**Kick-off: 5-inch FPV quadcopter frame**

A rental firm that hires out FPV quadcopters to flying schools and event days wants a bare frame. It fits its own motors, electronics, camera and battery. Beginners fly these units and crash them daily, so we plan for 5,000 frames a year.

**Must accept**
- Four 2207 or 2306 motors, 28 mm across: four M3 screws on a 16 mm circle, 7 mm clear at the shaft. Each gives up to 16 N of thrust.
- 5-inch (127 mm) propellers, at least 4 mm apart.
- An electronics stack on a 30.5 mm square, M3, up to 20 mm high.
- Transmitter boards on 20 mm or 25.5 mm squares, M2.
- A 20 mm wide HD camera, 21 mm high, with two M2 screws a side, 16 mm apart. Bodies in the fleet end 8 to 11 mm behind the screws. Tilt must be adjustable by hand from 0 to 30 degrees.
- Battery and action camera, 400 g together, at 10 g either way.

**Targets**
- Bare frame no heavier than 140 g.
- Without propellers, battery and action camera, it fits a case bay of 240 x 190 x 50 mm.
- Any outer corner takes a 100 N knock without breaking.
- Crash damage at one corner is repaired in the field with one or two hand keys. The rest of the frame is kept and the electronics stay mounted. The firm wants few kinds of spare.
- Motors turn at up to 30,000 rpm; nothing may shake loose.
- No edge may cut a wire that lies on it.

**Our shop**
We rout flat sheet and assemble by hand. We hold no carbon or glass laminate; anything outside our stock must be ordered and qualified first.

# The design

**What breaks a rented quadcopter**

Flight loads are small. One motor lifts 16 N, and the battery and action camera push or pull on their seat with 0.4 kg x 10 g = 40 N. The crash governs: 100 N on a corner, far out on a lever. The layout therefore starts from the crash and the repair after it.

**Where the four motors go**

The propellers set the span. I place the motors 220 mm apart on the diagonal, with the arms 37 degrees off the cross axis. Front and rear motors are then 2 x 110 x sin 37° = 132.4 mm apart, which leaves 5.4 mm between 127 mm discs. Left and right discs stand 48.7 mm apart, and a 39.6 mm wide body passes between them.

A square X at 45 degrees leaves only 28.6 mm there. The tail of the deck is 29 mm wide, so the blades could strike it. A 210 mm diagonal fails too: at 38 degrees the discs are 2.3 mm apart, and at 39 degrees they touch the deck's front ears, which are 39.6 mm across.

**One plate or four arms**

A one-piece plate with the arms cut in it is lighter in screws and quick to assemble, but one broken corner scraps it. I use four separate arms, clamped between a long bottom plate and a small middle plate. A deck on standoffs carries the battery.

Each root is mitred along both centre lines of the frame. Two arms lie as cut and two lie turned over, so one spare fits any corner.

**The sheet: carbon to fly, phenolic to prove the fit**

Aluminium is out. About 90 g of the frame is sheet; at 2.7 against 1.55 g/cm³ that becomes 157 g at the same thicknesses, over the limit before any screws. I size the sections for carbon-epoxy with plies at 0 and 90 degrees.

The shop has none. Its nearest sheet is phenolic laminate, which routs the same way but has about a fifth of the strength and stiffness: roughly 100 MPa in bending against 500. The parts list calls for phenolic, and those frames prove fit and cutting programs only. Frames that fly must be cut from carbon, which has to be ordered and qualified.

**The arm at its outer screw**

The arm is 5 mm thick and held by M3 screws 13 and 36 mm from the frame's centre. The weakest section is at the outer screw, where 13 mm of width less a 3.2 mm hole leaves 9.8 mm, a section modulus of 40.7 mm³.

- Full thrust: 16 N x 74 mm / 40.7 = 29 MPa, which either sheet bears.
- Knock on the tip: 100 N x 95.9 mm / 40.7 = 236 MPa, which breaks phenolic. Carbon should bear it, but the hole raises the stress locally, so that has to be tested.

A 4 mm arm would see 369 MPa in the same knock, too little in hand for daily crashes. The shank narrows to 8.8 mm as the moment falls. The tip reaches 22 mm past the motor's axis, beyond the 14 mm radius of the motor, so an end-on blow lands on the arm.

**Holding the roots**

Thrust levers the arm about its inner screw and pushes up at the outer one with 16 x 97 / 23 = 67 N. An M3 screw at 0.8 N m clamps with about 0.8 / (0.2 x 0.003) = 1,330 N, so the joint stays shut.

A 100 N side blow on the tip asks 100 x 119 / 23 = 517 N of the outer screw. Friction on two faces gives 1,330 x 0.2 x 2 = 532 N, a margin of 3% on an assumed friction, so the grip isn't shown. It must be measured before release, and the propeller gap checked after each side knock. If the arm slips, the screws bear and the mitres butt against the neighbouring arms; they start 0.1 mm apart.

The plates carry the bending across the frame. Two motors a side give 2 x 16 x 87.9 = 2,810 N mm. With the plates' mid-planes 7.5 mm apart, that is 375 N in each, about 5 MPa in the middle plate's narrowest section. Both are 2.5 mm thick.

**The deck and its eight posts**

Four 30 mm standoffs join the deck to the nose and tail of the bottom plate. Four short ones, 22.5 mm, stand on ears of the middle plate and tie the deck to the arm clamp. The arm screws' tips stand 2 mm above the middle plate, which leaves 20.5 mm for the stack. Standoffs of 40 mm would ease wiring but make the frame 53 mm high, too much for the case.

The deck is 2 mm thick. As a simple beam over the 52.8 mm between middle standoffs, 40 N gives 528 N mm. Two 11.8 mm rails beside the windows have a modulus of 15.7 mm³, so the stress is 34 MPa.

**A camera that tilts between two plates**

Two upright plates, left and right, hold the camera. Each is 3 mm thick, thinned to 2.6 mm where the camera swings, which leaves 20.2 mm between them. The lower screw is the pivot, and its head clamps the plate to the camera. The upper screw's head runs in a curved slot of 16 mm radius, whose ends stop the tilt at 0 and 38 degrees.

With 300 N on each pivot screw, friction holds about 2 x 300 x 0.2 x 1.5 mm = 0.18 N m. A 10 g camera with its weight 8 mm above the pivot needs 0.008 N m at 10 g. Pushed at the upper screw, the camera turns at about 0.18 / 0.016 = 11 N, or twice that if the pivot heads drag as well, so a hand can set it.

The plates need no screws. Two tabs, 0.05 mm longer than their slots, press into the bottom plate. The shoulder stands 0.05 mm above the standoffs, so the deck springs down on it.

**Routing five thousand sets**

The nine flat pieces, in six shapes, suit a router and need no moulds. The bottom plate is cut and chamfered from the underside in one set-up. The arms are chamfered on both faces, because two lie turned over, and so are the middle plate and deck, because wires cross their upper edges; these sheets are turned once. The camera plates get their screw seats from the outer face, then their reliefs and outline from the inner one. All nine are tumbled to break the remaining edges. Square inside corners at tabs and slots are drilled out at 1.2 mm, since a round cutter would leave a fillet there.

**Bought hardware, one key**

Standoffs are knurled aluminium, 5 mm across and tapped M3. All 24 frame screws are ISO 7380 M3 with a 2 mm socket: eight 12 mm long and sixteen 8 mm long, with thread lock against vibration. Twelve press nuts sit in the middle plate. Eight take the arm screws from below. Four are sunk into the underside and take the stack screws from above. The stack nuts' shanks stand 0.6 mm above the plate, so the stack needs grommets that bear round them.

A standoff's end is a ring of 10 mm². At 0.5 N m it presses on the laminate with about 83 MPa, so these screws get less torque than the arm screws.

**Wires**

Motor wires run along the tops of the arms and enter between the middle standoffs. The battery lead passes through a deck window. Carbon conducts and cuts insulation, so the outlines of the arms and the middle plate, and the deck's outline and windows, have 0.3 mm chamfers on both faces. The wires cross the upper edges of the deck window and the middle plate. Tumbling alone could leave those sharp enough to chafe, and a chafed battery lead would short through the carbon and burn.

**Assembly and a broken arm**

Press the nuts into the middle plate and screw on the short standoffs. Lay the arms on the bottom plate, add the middle plate and tighten the eight arm screws from below. Fit the long standoffs, press in the camera plates, then screw down the deck. The camera goes in from behind with the deck off.

To change an arm, take off the deck, which covers the stack screws, and move the motor to the spare. Take out the arm's two screws and slacken the other six. Back off the stack screw above it, whose tip may stand in the arm, and draw the arm outward. The stack stays on its other three screws. Every screw that was slackened or taken out, the motor's and the stack's included, needs fresh thread lock, cured before the next flight, or an arm or a motor could work loose in the air; that lengthens the repair.

**Check against the brief**

- Motors, stack and transmitter boards: met, with M3 holes on a 16 mm circle round a 7 mm bore, M3 nuts on a 30.5 mm square, and M2 holes on 20 and 25.5 mm squares. Stack height: met, 20.5 mm over the arm screws' tips against 20 mm.
- Propeller gap: met with the arms set true, 5.4 mm against 4 mm. Play in the screw holes can take about 1.4 mm of it, so the gap is checked as the arm screws are tightened.
- Mass: met by estimate, 119 g against 140 g; to be weighed.
- Case bay: met, 212 x 168 x 43 mm over screw heads and camera plates, in 240 x 190 x 50 mm.
- Thrust: 29 MPa in the arm, met for strength. Phenolic is still too flexible to fly.
- Battery load: 34 MPa in the deck with the load amidships; strength and stiffness to be tested.
- 100 N knock: missed in the listed phenolic. Carbon should bear 236 MPa; to be tested.
- Camera tilt: met, 38 degrees for bodies that end 8 mm behind the screws and about 32 degrees for 11 mm bodies. At 30 degrees the longer ones reach 11 x sin 30° + 2.5 x cos 30° = 7.7 mm below the pivot, so the pivot stands 8 mm above the bottom plate; at 7 mm they would touch it at about 25 degrees. That leaves only 0.3 mm, to be checked with the fleet's longest camera.
- Corner repair: to be tested. The stack stays on, but the deck must come off first. The frame needs one 2 mm key; two keys do in all only if the motor and stack screws need no more than one other. The firm has still to be asked which keys those take, and whether the thread lock's curing time suits a field repair.
- Vibration: to be tested.
- Wire-safe edges: to be tested. The arm's tip window and motor holes, and many edges of the plates, are only tumbled. Any of them that a wire can lie on needs a chamfer too.

One more open point and one trade-off remain. The pressed tabs and their slots need their ends held within 0.02 mm, and nothing yet shows that our router can do it; trial cuts must settle that, or the camera plates need another fixing. The short standoffs' lower screws can be reached only through holes in the bottom plate.

design.py (build123d, millimetres) builds the pieces and their assembly, and ends with product, the parts list, where each made piece names the folder of its shop programs. Its other words: bodies: what moves as one, the first standing still; joins: how the copies of a body hold; joints: a tree, each at 0 in the pose drawn; order: each copy with the way it comes from, and how far; part_of: the larger machine; yearly: how many are made in a year; spec: the ratings, loads, sizes and flows of such a product; tools: tool points with their payload; tolerances: datums, sizes and fits that matter, by piece.

FILE: design.py
"""5-inch FPV freestyle quadcopter frame: a bare kit of routed plates, standoffs and screws.

The frame's own axes: x across, y toward the nose, z from the bottom plate's underside toward the deck.
An outline is a list of corners (x, y, radius).
"""
import math

from build123d import *


TRUE_SHEET = "3K twill carbon-epoxy"  # 0/90 plies, 0 along each arm and plate; the sections are sized for it, and frames that fly are cut from it
LAMINATE = "phenolic laminate"  # the shop's nearest sheet to carbon-epoxy, with a fifth of its strength and stiffness
EDGE = 0.3  # chamfer that keeps the cut edges from wires and fingers; the other edges are broken by tumbling
M3, M3_PITCH = 3, 0.5
M3_CLEAR, M2_CLEAR = 3.2, 2.2

# Levels
BOTTOM_T, ARM_T, MIDDLE_T, DECK_T = 2.5, 5, 2.5, 2
STANDOFF_L = 30
MIDDLE_Z = BOTTOM_T + ARM_T
MIDDLE_TOP = MIDDLE_Z + MIDDLE_T
DECK_Z = BOTTOM_T + STANDOFF_L
SHORT_STANDOFF_L = DECK_Z - MIDDLE_TOP

# Arm: x runs from the frame's centre to the tip
WHEELBASE = 220
MOTOR_R = WHEELBASE / 2
ARM_ANGLE = 37  # off the cross axis: a wide X
ARM_SCREWS_R = (13, 36)
SHANK_HALF, PAD_HALF = 4.4, 10
ROOT_HALF = 7
ROOT_PLAY = 0.05  # each mitre stands back from the frame's centre line
ARM_SIDE = [(27, ROOT_HALF, 100), (72, SHANK_HALF, 300), (88.5, SHANK_HALF, 20), (100.5, PAD_HALF, 5), (122.5, PAD_HALF, 3)]
ARM_TIP = (132.8, 0, 2)
TIP_WINDOW = [(117.3, 0, 1.5), (121.7, 6.9, 1.1), (129.8, 0, 1.1)]
MOTOR_PCD, MOTOR_BORE = 16, 7  # mates the 16 x 16 M3 base of a 2207 or 2306 motor

# Standoffs, one pair at each place
NOSE_POST, TAIL_POST = (16.1, 50.9), (11.4, -73.3)
MIDDLE_POST = (15, 26.4)  # short ones on the middle plate: one pair ahead of the arms, one behind
STANDOFF_D, STANDOFF_EDGE = 5, 0.1
STANDOFF_PLAIN = 2  # smooth band at each end of the diamond knurl
KNURL_TEETH, KNURL_ROW, KNURL_DEPTH = 12, 1.2, 0.25
KNURL_DIAMOND, KNURL_OVER = (1.2, 2.2), 0.05  # foot of one tooth of the roll, and how far it stays off the bar
TAP_DRILL = M3 - M3_PITCH
THREAD_DEPTH, DRILL_DEPTH, DRILL_POINT = 7, 9, 140
THREAD_MOUTH = 3.2  # leaves an end face of 10 mm2

# Camera plates: x is the frame's z and y the frame's y; the outer face lies on z = 0
CAMERA_W, CAMERA_PLAY = 20, 0.2  # mates a 20 mm HD camera with two M2 screws a side, TILT_R apart
CHEEK_X, CHEEK_T, CHEEK_WEB = 12.7, 3, 1.2
CHEEK_LAND = CHEEK_X - (CAMERA_W + CAMERA_PLAY) / 2  # thickness where the camera is clamped and swings
TAB_Y, TAB_L, TAB_TIP = (58.4, 72), 5.2, 0.5
TAB_GRIP, TAB_PLAY = 0.05, 0.1  # the lower tabs are pressed in by their routed ends; play across the sheet and at the deck's tab
CHEEK_PINCH = 0.05  # the shoulder stands over the standoffs, so that the deck's nose springs down on it
CHEEK_SHOULDER = DECK_Z + CHEEK_PINCH
SLOT_IN, SLOT_OUT = CHEEK_X - CHEEK_T - TAB_PLAY / 2, CHEEK_X + TAB_PLAY / 2
RELIEF_D, RELIEF_INSET = 1.2, 0.25  # drilled corners of tabs and slots
NOSE_SHOULDER, NOTCH_PLAY = 80.2, 0.2
DECK_TAB = (46.5, 50.5)
DECK_NOTCH_END = 56.5
FINGER_END, FINGER_H = 41.5, 2  # the finger lies under the deck
CHEEK_FRONT = [(0, 81, 0), (7.4, 86.2, 2), (41.8, 70, 2)]
CHEEK_FIN_FOOT = 37.7
CHEEK_REAR = [(DECK_Z, FINGER_END, 0), (DECK_Z - FINGER_H, FINGER_END, 0.5), (DECK_Z - FINGER_H, 47, 1.5), (10, 57.8, 3), (BOTTOM_T, 54, 0)]
BOSS_HIGH, BOSS_Y = 13.5, 80  # the nose keeps the full thickness
HEEL_LOW, RIM_LOW, RIM_HIGH = 2.2, 6, 32
RUN_OUT = [(BOSS_HIGH, BOSS_Y, 1), (BOSS_HIGH, 90, 0), (RIM_HIGH, 90, 0)]  # both pockets open through the front edge
# A shallow bay over all that the camera sweeps: a body that ends 8 behind its screws tilts through the whole slot
CAMERA_BAY = [(HEEL_LOW, 50, 0), (HEEL_LOW, 66, 3), (RIM_LOW, 72, 3), (RIM_LOW, BOSS_Y, 2.5), *RUN_OUT, (31, 50, 3), (24, 44, 0)]
# The thin web round window and slot; the land at the pivot and the rear rim stay thick
RECESS = [(9, BOSS_Y, 2.1), *RUN_OUT, (RIM_HIGH, 59, 3), (26.5, 53, 3), (BOSS_HIGH, 60.5, 3), (BOSS_HIGH, 71, 3)]
CAMERA_PIVOT, CAMERA_HOLE = (10.5, 68.4), 4.2  # hole and slot take the M2 heads
PIVOT_SEAT, PIVOT_NOTCH = 1.3, 4.5  # the pivot screw's head bears this deep, on a land notched for its shank, and clamps the tilt by friction
TILT_R, TILT_RANGE = 16, 38  # the upper screw's cap head runs in the slot, whose ends stop the tilt
CHEEK_WINDOW = [(13.3, 74.8, 2.5), (24, 74.2, 2), (23.4, 67, 7), (16, 64, 1.5)]
BRACE_HOLE = (7.7, 83.1)
BRACE_SLOT, BRACE_SLOT_SIZE, BRACE_SLOT_ANGLE = (37.5, 66.6), (6.4, 2.4), 73

# Bottom plate, right half from nose to tail
NECK_HALF, EAR_HALF, LOBE_HALF, WAIST_HALF, TAIL_HALF = 14, 19.4, 34.6, 17, 16
BOTTOM_EDGE = [
    (0, 83.6, 25), (SLOT_IN, 81.7, 0.5), (SLOT_IN, NOSE_SHOULDER, 0), (NECK_HALF, NOSE_SHOULDER, 0.5),
    (NECK_HALF, 58.4, 2), (EAR_HALF, 52.6, 3), (EAR_HALF, 49, 3), (NECK_HALF, 43.6, 3),
    (NECK_HALF, 34, 2), (20.5, 27.1, 4), (31, 26.8, 4), (LOBE_HALF, 22.3, 4), (LOBE_HALF, 18.2, 4),
    (WAIST_HALF, 3.8, 5), (WAIST_HALF, -3.8, 5),
    (LOBE_HALF, -18.2, 4), (LOBE_HALF, -22.3, 4), (30.7, -27.6, 4), (24, -28.1, 4),
    (TAIL_HALF, -40, 8), (TAIL_HALF, -75.2, 4), (4.8, -78.3, 3), (0, -72.8, 1.5),
]
NOSE_WINDOW = [(0, 79.2, 12), (6.7, 77.2, 1.5), (6.7, 71.4, 1.5), (0, 63.8, 1)]
NOSE_SLOT = [(7, 65.4, 0.8), (7, 54.6, 3), (8.3, 52.6, 3), (8.3, 44.6, 0.8), (2.3, 50.6, 1.5), (2.3, 60.2, 1.5)]
KITE = [(0, 31, 0.8), (5.9, 19.7, 0.8), (0, 14.7, 0.8)]
TAIL_SLOT = [(7, -42.4, 0.8), (7, -62.2, 0.8), (1.8, -57, 1.5), (1.8, -47.6, 1.5)]
TAIL_DIAMOND = [(0, -63, 1), (4.5, -67.6, 1), (0, -72, 1)]
TAIL_EYE = [(5.5, -69.3, 0.8), (9.2, -73.9, 0.8), (4.9, -75.2, 1), (2.7, -72.4, 0.8)]
BAY_Y, BAY_PATTERNS = -49, (20, 25.5)  # mates 20 x 20 and 25.5 x 25.5 M2 transmitter boards
SPARE_HOLES = [(9, 37.7), (-9, 37.7), (0, -36.2)]

# Middle plate, one quarter
POST_EAR, EAR_ROUND = 3.4, 3.3  # round each short standoff
EAR_IN, EAR_OUT, EAR_END = MIDDLE_POST[0] - POST_EAR, MIDDLE_POST[0] + POST_EAR, MIDDLE_POST[1] + POST_EAR
MIDDLE_EAR = [(EAR_IN, 21, 3), (EAR_IN, EAR_END, EAR_ROUND), (EAR_OUT, EAR_END, EAR_ROUND), (EAR_OUT, 24, 1.5)]
MIDDLE_EDGE = [(0, 15.9, 20), *MIDDLE_EAR, (29, 28.6, 4), (35.2, 22.6, 4), (35.2, 18.6, 4), (19.1, 0, 10)]
MIDDLE_BORE = 7
STACK_PITCH = 30.5  # mates a 30.5 x 30.5 stack, which is screwed on from above into four M3 press nuts
NUT_HOLE = 4.2
NUT_SEAT_D, NUT_SEAT_DEPTH = 6.2, 1.1  # sinks a stack nut's flange into the underside, clear of the arm
TIP_ROOM = 4.2  # hole in the arm for a stack screw's tip

# Top deck, right half from nose to tail
DECK_NECK, DECK_EAR, DECK_BODY = 14.5, 19.8, 16.8
DECK_EDGE = [
    (0, 57, 20), (SLOT_IN, 58.8, 0.5), (SLOT_IN, DECK_NOTCH_END, 0), (SLOT_OUT, DECK_NOTCH_END, 0), (SLOT_OUT, 59.4, 0.5), (14, 59.4, 1),
    (DECK_EAR, 53.2, 3), (DECK_EAR, 49.3, 3), (DECK_NECK, 43, 3),
    (DECK_NECK, 34.4, 3), (DECK_EAR, 27.8, 3), (DECK_EAR, 24.6, 3), (DECK_BODY, 20, 3),
    (DECK_BODY, -20, 3), (DECK_EAR, -24.6, 3), (DECK_EAR, -27.8, 3), (DECK_NECK, -34.4, 3),
    (DECK_NECK, -77.4, 3), (8.8, -77.4, 2), (0, -67.2, 1.5),
]
DECK_WINDOW = [(9, 37.6, 1.2), (9, 26.9, 1.2)]
FRONT_CHEVRON = [(0, 22, 2), (9, 26.2, 0.8), (9, 20, 2), (0, 15.8, 2)]
CHEVRON = [(0, 2, 2), (5, 4.3, 1), (5, -1.7, 1.5), (0, -4, 2)]  # narrow, so that wide rails carry the battery
CHEVRON_PITCH, CHEVRONS = 14, 2
DECK_SLOT = [(9.6, -27.5, 0.8), (7.7, -55.5, 0.8), (3.6, -49, 2), (3.6, -31, 2)]

# Bought hardware
HEAD_D, HEAD_H, HEAD_RIM, HEAD_TOP, SOCKET_AF, SOCKET_DEPTH = 5.7, 1.65, 0.25, 2.6, 2, 1.1  # ISO 7380 M3
SCREW_POINT = 0.35
ARM_SCREW_L = 12  # tightened to 0.8 N m
POST_SCREW_L = 8  # tightened to 0.5 N m, which the laminate under a standoff's end bears
NUT_D, NUT_H, NUT_SHANK_D, NUT_SHANK_L, NUT_EDGE = 6, 1, 4.25, 2, 0.2  # M3 broaching nut


def turned(x, y, angle):
    a = math.radians(angle)
    return x * math.cos(a) - y * math.sin(a), x * math.sin(a) + y * math.cos(a)


def mirror_x(corners):
    return [(-c[0], *c[1:]) for c in corners]


def mirror_y(corners):
    return [(c[0], -c[1], *c[2:]) for c in corners]


def both_sides(half):
    """A whole outline from its right half."""
    return half + mirror_x([c for c in half if c[0]])[::-1]


def both_ends(half):
    """A whole outline from the half above the x axis."""
    return half + mirror_y([c for c in half if c[1]])[::-1]


def pair(place):
    return [place, *mirror_x([place])]


def four(place):
    return pair(place) + mirror_y(pair(place))


def square(pitch, y=0):
    return [(u, y + v) for u, v in four((pitch / 2, pitch / 2))]


def rectangle(x0, y0, x1, y1, radius=0):
    return [(x0, y0, radius), (x1, y0, radius), (x1, y1, radius), (x0, y1, radius)]


def profile(corners):
    """The face inside an outline."""
    with BuildSketch(mode=Mode.PRIVATE) as sketch:
        with BuildLine():
            FilletPolyline([c[:2] for c in corners], radius=[c[2] for c in corners], close=True)
        make_face()
    return sketch.sketch


def flat_edges(part, *levels):
    return [edge for z in levels for edge in part.edges() if all(abs((edge @ t).Z - z) < 1e-4 for t in (0, 0.5, 1))]


def arm_outline():
    """The root is mitred along both centre lines of the frame, so that a side blow brings it up against its neighbours."""
    sin, cos = math.sin(math.radians(ARM_ANGLE)), math.cos(math.radians(ARM_ANGLE))
    point = (*turned(ROOT_PLAY, ROOT_PLAY, -ARM_ANGLE), 2)
    short_mitre = ((ROOT_PLAY + ROOT_HALF * sin) / cos, ROOT_HALF, 1)
    long_mitre = ((ROOT_PLAY + ROOT_HALF * cos) / sin, -ROOT_HALF, 1)
    return [point, short_mitre, *both_ends([*ARM_SIDE, ARM_TIP]), long_mitre]


def cheek_outline():
    """Tabs and a nose lip below; a fin, a tab and a finger at the deck."""
    tabs = [c for y in TAB_Y for c in ((BOTTOM_T, y - TAB_L / 2, 0), (0, y - TAB_L / 2, TAB_TIP), (0, y + TAB_L / 2, TAB_TIP), (BOTTOM_T, y + TAB_L / 2, 0))]
    lip, fin, top = NOSE_SHOULDER + NOTCH_PLAY, DECK_NOTCH_END + NOTCH_PLAY, DECK_Z + DECK_T
    deck = [(CHEEK_FIN_FOOT, fin, 0.5), (CHEEK_SHOULDER, fin, 0), (CHEEK_SHOULDER, DECK_TAB[1], 0),
            (top, DECK_TAB[1], TAB_TIP), (top, DECK_TAB[0], TAB_TIP), (DECK_Z, DECK_TAB[0], 0)]
    return [*tabs, (BOTTOM_T, lip, 0), (0, lip, 0), *CHEEK_FRONT, *deck, *CHEEK_REAR]


def reliefs(corners, window=False):
    """Where a drill clears each square inside corner of an outline, so that a tab seats in it."""
    points = [Vector(c[:2]) for c in corners]
    turn = sum(a.cross(b).Z for a, b in zip(points, points[1:] + points[:1]))
    places = []
    for k, point in enumerate(points):
        back, on = (points[k - 1] - point).normalized(), (points[(k + 1) % len(points)] - point).normalized()
        if corners[k][2] == 0 and (on.cross(back).Z * turn > 0) == window:
            centre = point + (back + on) * RELIEF_INSET
            places.append((centre.X, centre.Y))
    return places


def tab_slots(y0, y1):
    slot = rectangle(SLOT_IN, y0, SLOT_OUT, y1)
    return [slot, mirror_x(slot)]


ARM_OUTLINE, ARM_WINDOW = arm_outline(), both_ends(TIP_WINDOW)
ARM_HOLES = [(r, 0) for r in ARM_SCREWS_R]
TIP_HOLE = turned(STACK_PITCH / 2, STACK_PITCH / 2, -ARM_ANGLE)
MOTOR_HOLES = [(MOTOR_R + u, v) for u, v in square(MOTOR_PCD / math.sqrt(2))]
CLAMP_HOLES = [p for r in ARM_SCREWS_R for p in four(turned(r, 0, ARM_ANGLE))]
END_POSTS, MIDDLE_POSTS = pair(NOSE_POST) + pair(TAIL_POST), four(MIDDLE_POST)

BOTTOM_OUTLINE = both_sides(BOTTOM_EDGE)
BOTTOM_WINDOWS = [*map(both_sides, (NOSE_WINDOW, KITE, mirror_y(KITE), TAIL_DIAMOND)),
                  *[window for right in (NOSE_SLOT, TAIL_SLOT, TAIL_EYE) for window in (right, mirror_x(right))]]
BOTTOM_SLOTS = [slot for y in TAB_Y for slot in tab_slots(y - (TAB_L - TAB_GRIP) / 2, y + (TAB_L - TAB_GRIP) / 2)]
BOTTOM_RELIEFS = reliefs(BOTTOM_OUTLINE) + [p for slot in BOTTOM_SLOTS for p in reliefs(slot, window=True)]
SMALL_HOLES = [p for pitch in BAY_PATTERNS for p in square(pitch, BAY_Y)] + SPARE_HOLES

MIDDLE_OUTLINE = both_sides(both_ends(MIDDLE_EDGE))
STACK_HOLES = square(STACK_PITCH)

DECK_OUTLINE = both_sides(DECK_EDGE)
DECK_WINDOWS = [both_sides(DECK_WINDOW), both_sides(FRONT_CHEVRON),
                *[[(x, y - k * CHEVRON_PITCH, r) for x, y, r in both_sides(CHEVRON)] for k in range(CHEVRONS)], DECK_SLOT, mirror_x(DECK_SLOT)]
DECK_SLOTS = tab_slots(DECK_TAB[0] - TAB_PLAY / 2, DECK_TAB[1] + TAB_PLAY / 2)
DECK_RELIEFS = reliefs(DECK_OUTLINE) + [p for slot in DECK_SLOTS for p in reliefs(slot, window=True)]

CHEEK_OUTLINE = cheek_outline()
CHEEK_RELIEFS = reliefs(CHEEK_OUTLINE)
TABS_SPAN = (TAB_Y[0] - TAB_L / 2, TAB_Y[1] + TAB_L / 2)


def cheek_slots():
    """The camera's tilt slot, and an empty slot for a cross brace."""
    with BuildSketch(mode=Mode.PRIVATE) as slots:
        with BuildLine(mode=Mode.PRIVATE) as path:
            CenterArc(CAMERA_PIVOT, TILT_R, -TILT_RANGE, TILT_RANGE)
        SlotArc(path.edge(), CAMERA_HOLE)
        with Locations(BRACE_SLOT):
            SlotOverall(*BRACE_SLOT_SIZE, rotation=BRACE_SLOT_ANGLE)
    return slots.sketch


def pivot_notch():
    x, y = CAMERA_PIVOT
    with BuildSketch(mode=Mode.PRIVATE) as notch:
        with Locations((x + PIVOT_NOTCH / 2, y)):
            SlotCenterToCenter(PIVOT_NOTCH, M2_CLEAR)
    return notch.sketch


def make_arm():
    """Chamfered alike on both faces: two of the four lie turned over."""
    with BuildPart() as arm:
        extrude(profile(ARM_OUTLINE), ARM_T, dir=(0, 0, 1))
        with Locations(ARM_HOLES):
            Hole(M3_CLEAR / 2)
        chamfer(flat_edges(arm, 0, ARM_T), EDGE)
        extrude(profile(ARM_WINDOW), ARM_T, dir=(0, 0, 1), mode=Mode.SUBTRACT)
        with Locations(MOTOR_HOLES):
            Hole(M3_CLEAR / 2)
        with Locations((MOTOR_R, 0)):
            Hole(MOTOR_BORE / 2)
        with Locations(TIP_HOLE):
            Hole(TIP_ROOM / 2)
    return arm.part


def make_bottom_plate():
    """Chamfered on the underside. The open holes under the short standoffs let a 2 mm key reach their lower screws."""
    with BuildPart() as plate:
        with BuildSketch():
            add(profile(BOTTOM_OUTLINE))
            for window in BOTTOM_WINDOWS + BOTTOM_SLOTS:
                add(profile(window), mode=Mode.SUBTRACT)
        extrude(amount=BOTTOM_T, dir=(0, 0, 1))
        chamfer(plate.faces().sort_by(Axis.Z)[0].outer_wire().edges(), EDGE)
        with Locations(Plane.YX):
            with Locations([(y, x) for x, y in CLAMP_HOLES + END_POSTS]):
                CounterSinkHole(M3_CLEAR / 2, M3_CLEAR / 2 + EDGE, counter_sink_angle=90)
        with Locations(MIDDLE_POSTS):
            Hole(M3_CLEAR / 2)
        with Locations(SMALL_HOLES):
            Hole(M2_CLEAR / 2)
        with Locations(BOTTOM_RELIEFS):
            Hole(RELIEF_D / 2)
    return plate.part


def make_middle_plate():
    """Clamps the arm roots, and carries the stack and, on its ears, the short standoffs."""
    with BuildPart() as plate:
        extrude(profile(MIDDLE_OUTLINE), MIDDLE_T, dir=(0, 0, 1))
        Hole(MIDDLE_BORE / 2)
        chamfer(flat_edges(plate, 0, MIDDLE_T), EDGE)
        with Locations(CLAMP_HOLES):
            Hole(NUT_HOLE / 2)
        with Locations(MIDDLE_POSTS):
            Hole(M3_CLEAR / 2)
        with Locations(Plane.YX):
            with Locations(STACK_HOLES):
                CounterBoreHole(NUT_HOLE / 2, NUT_SEAT_D / 2, NUT_SEAT_DEPTH)
    return plate.part


def make_top_deck():
    """Chamfered on the lower face, where wires lie and the tabs go in, and on the upper one, where the battery lead crosses."""
    with BuildPart() as deck:
        with BuildSketch():
            add(profile(DECK_OUTLINE))
            for window in DECK_WINDOWS + DECK_SLOTS:
                add(profile(window), mode=Mode.SUBTRACT)
        extrude(amount=DECK_T, dir=(0, 0, 1))
        chamfer(flat_edges(deck, 0, DECK_T), EDGE)
        with Locations(END_POSTS + MIDDLE_POSTS):
            Hole(M3_CLEAR / 2)
        with Locations(DECK_RELIEFS):
            Hole(RELIEF_D / 2)
    return deck.part


def make_right_camera_plate():
    with BuildPart() as plate:
        with BuildSketch():
            add(profile(CHEEK_OUTLINE))
            add(profile(CHEEK_WINDOW), mode=Mode.SUBTRACT)
            add(cheek_slots(), mode=Mode.SUBTRACT)
        extrude(amount=CHEEK_T, dir=(0, 0, 1))
        with BuildSketch(Plane.XY.offset(CHEEK_LAND)):
            add(profile(CAMERA_BAY))
        extrude(amount=CHEEK_T, dir=(0, 0, 1), mode=Mode.SUBTRACT)
        with BuildSketch(Plane.XY.offset(CHEEK_WEB)):
            add(profile(RECESS))
            add(pivot_notch())
        extrude(amount=CHEEK_T, dir=(0, 0, 1), mode=Mode.SUBTRACT)
        with Locations(CAMERA_PIVOT):
            Cylinder(CAMERA_HOLE / 2, PIVOT_SEAT, align=(Align.CENTER, Align.CENTER, Align.MIN), mode=Mode.SUBTRACT)
        with BuildSketch(Plane.XZ.offset(-TABS_SPAN[0])):  # lead-in on both faces of the lower tabs
            with Locations((0, 0), (0, CHEEK_T)):
                RegularPolygon(EDGE, 4)
        extrude(amount=TABS_SPAN[0] - TABS_SPAN[1], mode=Mode.SUBTRACT)
        with Locations(BRACE_HOLE):
            Hole(M2_CLEAR / 2)
        with Locations(CHEEK_RELIEFS):
            Hole(RELIEF_D / 2)
    return plate.part


def make_left_camera_plate():
    right = make_right_camera_plate()
    with BuildPart() as plate:
        add(right)
        mirror(about=Plane.YZ, mode=Mode.REPLACE)
    return plate.part


def knurled_standoff(length):
    """Tapped M3 at both ends, with a diamond knurl between two smooth bands."""
    point = DRILL_DEPTH + TAP_DRILL / 2 / math.tan(math.radians(DRILL_POINT / 2))
    end = [(0, point), (TAP_DRILL / 2, DRILL_DEPTH), (TAP_DRILL / 2, THREAD_DEPTH), (M3 / 2, THREAD_DEPTH),
           (M3 / 2, (THREAD_MOUTH - M3) / 2), (THREAD_MOUTH / 2, 0), (STANDOFF_D / 2 - STANDOFF_EDGE, 0), (STANDOFF_D / 2, STANDOFF_EDGE)]
    wide, long = KNURL_DIAMOND
    rows = int((length - 2 * STANDOFF_PLAIN - long) / KNURL_ROW) + 1
    with BuildPart() as diamond:
        with BuildSketch(Plane.YZ.offset(STANDOFF_D / 2 + KNURL_OVER)) as rim:
            Polygon((wide / 2, 0), (0, long / 2), (-wide / 2, 0), (0, -long / 2), align=None)
        loft([rim.sketch.face(), Vertex(STANDOFF_D / 2 - KNURL_DEPTH, 0, 0)], ruled=True)
    with BuildPart() as standoff:
        with BuildSketch(Plane.XZ):
            Polygon(*end, *[(r, length - z) for r, z in end[::-1]], align=None)
        revolve(axis=Axis.Z)
        with Locations([Pos(0, 0, length / 2 + (k - (rows - 1) / 2) * KNURL_ROW) * Rot(0, 0, k * 180 / KNURL_TEETH) for k in range(rows)]):
            with PolarLocations(0, KNURL_TEETH):
                add(diamond.part, mode=Mode.SUBTRACT)
    return standoff.part


def make_standoff():
    return knurled_standoff(STANDOFF_L)


def make_short_standoff():
    return knurled_standoff(SHORT_STANDOFF_L)


def button_screw(length):
    with BuildPart() as screw:
        with BuildSketch(Plane.XZ):
            with BuildLine():
                Polyline((HEAD_TOP / 2, HEAD_H), (0, HEAD_H), (0, -length), (M3 / 2 - SCREW_POINT, -length),
                         (M3 / 2, SCREW_POINT - length), (M3 / 2, 0), (HEAD_D / 2, 0), (HEAD_D / 2, HEAD_RIM))
                RadiusArc((HEAD_D / 2, HEAD_RIM), (HEAD_TOP / 2, HEAD_H), -HEAD_D / 2)
            make_face()
        revolve(axis=Axis.Z)
        with BuildSketch(Plane.XY.offset(HEAD_H)):
            RegularPolygon(SOCKET_AF / 2, 6, major_radius=False)
        extrude(amount=-SOCKET_DEPTH, mode=Mode.SUBTRACT)
    return screw.part


def make_arm_screw():
    return button_screw(ARM_SCREW_L)


def make_standoff_screw():
    return button_screw(POST_SCREW_L)


def make_press_nut():
    # The shank's knurl is 4.7 across and cuts its own splines in the plate; it is drawn plain, at its root
    with BuildPart() as nut:
        Cylinder(NUT_D / 2, NUT_H, align=(Align.CENTER, Align.CENTER, Align.MIN))
        Cylinder(NUT_SHANK_D / 2, NUT_SHANK_L, align=(Align.CENTER, Align.CENTER, Align.MAX))
        chamfer(flat_edges(nut, NUT_H, -NUT_SHANK_L), NUT_EDGE)
        Hole(M3 / 2)
    return nut.part


# The arms' places; those that are turned over bring the same mitres to the other diagonal
ARM_PLACES = [Pos(0, 0, BOTTOM_T) * Rot(0, 0, ARM_ANGLE), Pos(0, 0, MIDDLE_Z) * Rot(0, 0, 180 - ARM_ANGLE) * Rot(180, 0, 0),
              Pos(0, 0, BOTTOM_T) * Rot(0, 0, 180 + ARM_ANGLE), Pos(0, 0, MIDDLE_Z) * Rot(0, 0, -ARM_ANGLE) * Rot(180, 0, 0)]
MOTORS = [turned(MOTOR_R, 0, angle) for angle in (ARM_ANGLE, 180 - ARM_ANGLE, 180 + ARM_ANGLE, -ARM_ANGLE)]

ARM_REACH = -(ARM_PLACES[2] * profile(ARM_OUTLINE)).bounding_box().min.Y
TAIL_REACH, DECK_TOP = -min(y for _, y, _ in DECK_EDGE), DECK_Z + DECK_T
LEAN = math.atan2(ARM_REACH - TAIL_REACH, DECK_TOP - MIDDLE_Z)
UP = Vector(0, math.cos(LEAN), -math.sin(LEAN))
FRAME = Plane((0, 0, TAIL_REACH * math.cos(LEAN) + (DECK_TOP - EDGE) * math.sin(LEAN)), x_dir=(-1, 0, 0), z_dir=UP)


def copies(name, first, last):
    return [f"{name}-{k}" for k in range(first, last + 1)]


def bought_standoff(length):
    return {"bought": f"knurled round standoff M3 x {length:g}, female-female, outside {STANDOFF_D}, aluminium", "material": "aluminium 6061-T6",
            "finish": "black anodised", "threads": [{"male": False, "d": M3, "pitch": M3_PITCH, "from": [0, 0, a], "to": [0, 0, b]}
                                                    for a, b in ((0, THREAD_DEPTH), (length, length - THREAD_DEPTH))]}


if __name__ == "__main__":
    pose, from_below = FRAME.location, Rot(180, 0, 0)
    arm, standoff, short_standoff = make_arm(), make_standoff(), make_short_standoff()
    nut, arm_screw, post_screw = make_press_nut(), make_arm_screw(), make_standoff_screw()
    assembly = Compound(children=[
        pose * make_bottom_plate(),  # Bottom plate-1
        *[pose * place * arm for place in ARM_PLACES],  # Arm
        pose * Pos(0, 0, MIDDLE_Z) * make_middle_plate(),  # Middle plate-1
        *[pose * Pos(x, y, MIDDLE_TOP) * nut for x, y in CLAMP_HOLES],  # Press nut
        *[pose * Pos(x, y, MIDDLE_Z + NUT_SEAT_DEPTH) * from_below * nut for x, y in STACK_HOLES],  # Press nut
        *[pose * Pos(x, y) * from_below * arm_screw for x, y in CLAMP_HOLES],  # Arm screw, thread lock
        *[pose * Pos(x, y, BOTTOM_T) * standoff for x, y in END_POSTS],  # Standoff
        *[pose * Pos(x, y, MIDDLE_TOP) * short_standoff for x, y in MIDDLE_POSTS],  # Short standoff
        *[pose * Pos(x, y) * from_below * post_screw for x, y in END_POSTS],  # Standoff screw, thread lock
        *[pose * Pos(x, y, MIDDLE_Z) * from_below * post_screw for x, y in MIDDLE_POSTS],  # Standoff screw, thread lock
        pose * Pos(CHEEK_X, 0, 0) * Rot(0, -90, 0) * make_right_camera_plate(),  # Right camera plate-1
        pose * Pos(-CHEEK_X, 0, 0) * Rot(0, 90, 0) * make_left_camera_plate(),  # Left camera plate-1
        pose * Pos(0, 0, DECK_Z) * make_top_deck(),  # Top deck-1
        *[pose * Pos(x, y, DECK_TOP) * post_screw for x, y in END_POSTS + MIDDLE_POSTS],  # Standoff screw, thread lock
    ])

CARBON = "#3b3c3e plastic"
THRUST = 16  # newtons from one 2207 motor at full throttle
PAYLOAD_KG, DECK_LOAD = 0.4, 40  # battery and action camera, and their newtons at 10 g, onto the deck or away from it
BATTERY_SEAT = FRAME.from_local_coords((0, 8, DECK_TOP))  # on the rib amidships
HOLE_POSITION, WALL_PLACE = 0.1, 0.02  # zone for the clamp, stack and motor holes; band for the walls that grip the camera plates
SLOT_ENDS = [p for y in TAB_Y for end in (-1, 1) for p in pair((CHEEK_X - CHEEK_T / 2, y + end * (TAB_L - TAB_GRIP) / 2))]
CHEEK_SEATS = [*[(BOTTOM_T / 2, y + end * TAB_L / 2) for y in TAB_Y for end in (-1, 1)], (CHEEK_SHOULDER, (DECK_TAB[1] + DECK_NOTCH_END) / 2)]
ARM_SCREW, POST_SCREW = "Arm screw, thread lock", "Standoff screw, thread lock"
CHEEKS = ["Right camera plate-1", "Left camera plate-1"]


def toleranced(thickness, holes=(), walls=()):
    return {"general": "ISO 2768-fK", "features": [*[{"at": [x, y, thickness / 2], "position": HOLE_POSITION} for x, y in holes],
                                                   *[{"at": [x, y, thickness / 2], "place": WALL_PLACE} for x, y in walls]]}


product = {
    "name": "5-inch FPV quadcopter frame",
    "yearly": 5000,
    "part_of": "5-inch FPV quadcopter",  # motors, propellers, boards, camera and battery are the buyer's, and come with their screws
    "pieces": {
        "Bottom plate": {"folder": "bottom_plate", "material": LAMINATE, "finish": CARBON},
        "Arm": {"folder": "arm", "material": LAMINATE, "finish": CARBON},
        "Middle plate": {"folder": "middle_plate", "material": LAMINATE, "finish": CARBON},
        "Top deck": {"folder": "top_deck", "material": LAMINATE, "finish": CARBON},
        "Right camera plate": {"folder": "right_camera_plate", "material": LAMINATE, "finish": CARBON},
        "Left camera plate": {"folder": "left_camera_plate", "material": LAMINATE, "finish": CARBON},
        "Standoff": bought_standoff(STANDOFF_L),
        "Short standoff": bought_standoff(SHORT_STANDOFF_L),
        "Press nut": {"bought": "broaching nut M3 with knurled shank, for laminate", "material": "steel", "finish": "zinc steel",
                      "threads": [{"male": False, "d": M3, "pitch": M3_PITCH, "from": [0, 0, -NUT_SHANK_L], "to": [0, 0, NUT_H]}]},
        ARM_SCREW: {"bought": f"ISO7380 M3x{ARM_SCREW_L}", "finish": "blackened steel"},
        POST_SCREW: {"bought": f"ISO7380 M3x{POST_SCREW_L}", "finish": "blackened steel"},
    },
    "bodies": {"frame": ["Bottom plate-1"]},
    "joins": [*[[nut, "Middle plate-1", "press"] for nut in copies("Press nut", 1, 12)],  # broached in by their knurls
              *[[cheek, "Bottom plate-1", "press"] for cheek in CHEEKS]],
    "joints": [],
    "order": [
        {"group": "clamp plate", "steps": [{"put": ["Middle plate-1"]},
                                           {"put": copies("Press nut", 1, 8), "from": UP, "travel": 10},
                                           {"put": copies("Press nut", 9, 12), "from": -UP, "travel": 10},
                                           {"put": copies("Short standoff", 1, 4), "from": UP, "travel": 10},
                                           {"put": copies(POST_SCREW, 5, 8), "from": -UP, "travel": 15}]},
        {"put": ["Bottom plate-1"]},
        *[{"put": [arm], "from": UP, "travel": 15} for arm in copies("Arm", 1, 4)],
        {"put": ["@clamp plate"], "from": UP, "travel": 15},
        {"put": copies(ARM_SCREW, 1, 8), "from": -UP, "travel": 20},
        {"put": copies("Standoff", 1, 4), "from": UP, "travel": 20},
        {"put": copies(POST_SCREW, 1, 4), "from": -UP, "travel": 15},
        {"put": CHEEKS, "from": UP, "travel": 40},
        {"put": ["Top deck-1"], "from": UP, "travel": 20},
        {"put": copies(POST_SCREW, 9, 16), "from": UP, "travel": 15},
    ],
    "tolerances": {
        "Arm": toleranced(ARM_T, ARM_HOLES + MOTOR_HOLES),
        "Middle plate": toleranced(MIDDLE_T, CLAMP_HOLES + STACK_HOLES),
        "Bottom plate": toleranced(BOTTOM_T, CLAMP_HOLES, SLOT_ENDS),
        "Right camera plate": toleranced(CHEEK_T, walls=CHEEK_SEATS),
        "Left camera plate": toleranced(CHEEK_T, walls=mirror_x(CHEEK_SEATS)),
    },
    "tools": [{"on": "Top deck-1", "at": BATTERY_SEAT, "payload_kg": PAYLOAD_KG}],
    "spec": {
        "grams": 119,
        "mates": [["Arm-1", f"PCD {MOTOR_PCD}"], ["Middle plate-1", f"holes {STACK_PITCH}"],
                  *[["Bottom plate-1", f"holes {pitch}"] for pitch in BAY_PATTERNS]],
        "loads": [*[{"on": arm, "newtons": THRUST, "way": UP, "at": FRAME.from_local_coords((x, y, MIDDLE_Z))}
                    for arm, (x, y) in zip(copies("Arm", 1, 4), MOTORS)],
                  *[{"on": "Top deck-1", "newtons": DECK_LOAD, "way": way, "at": BATTERY_SEAT} for way in (-UP, UP)]],
    },
}
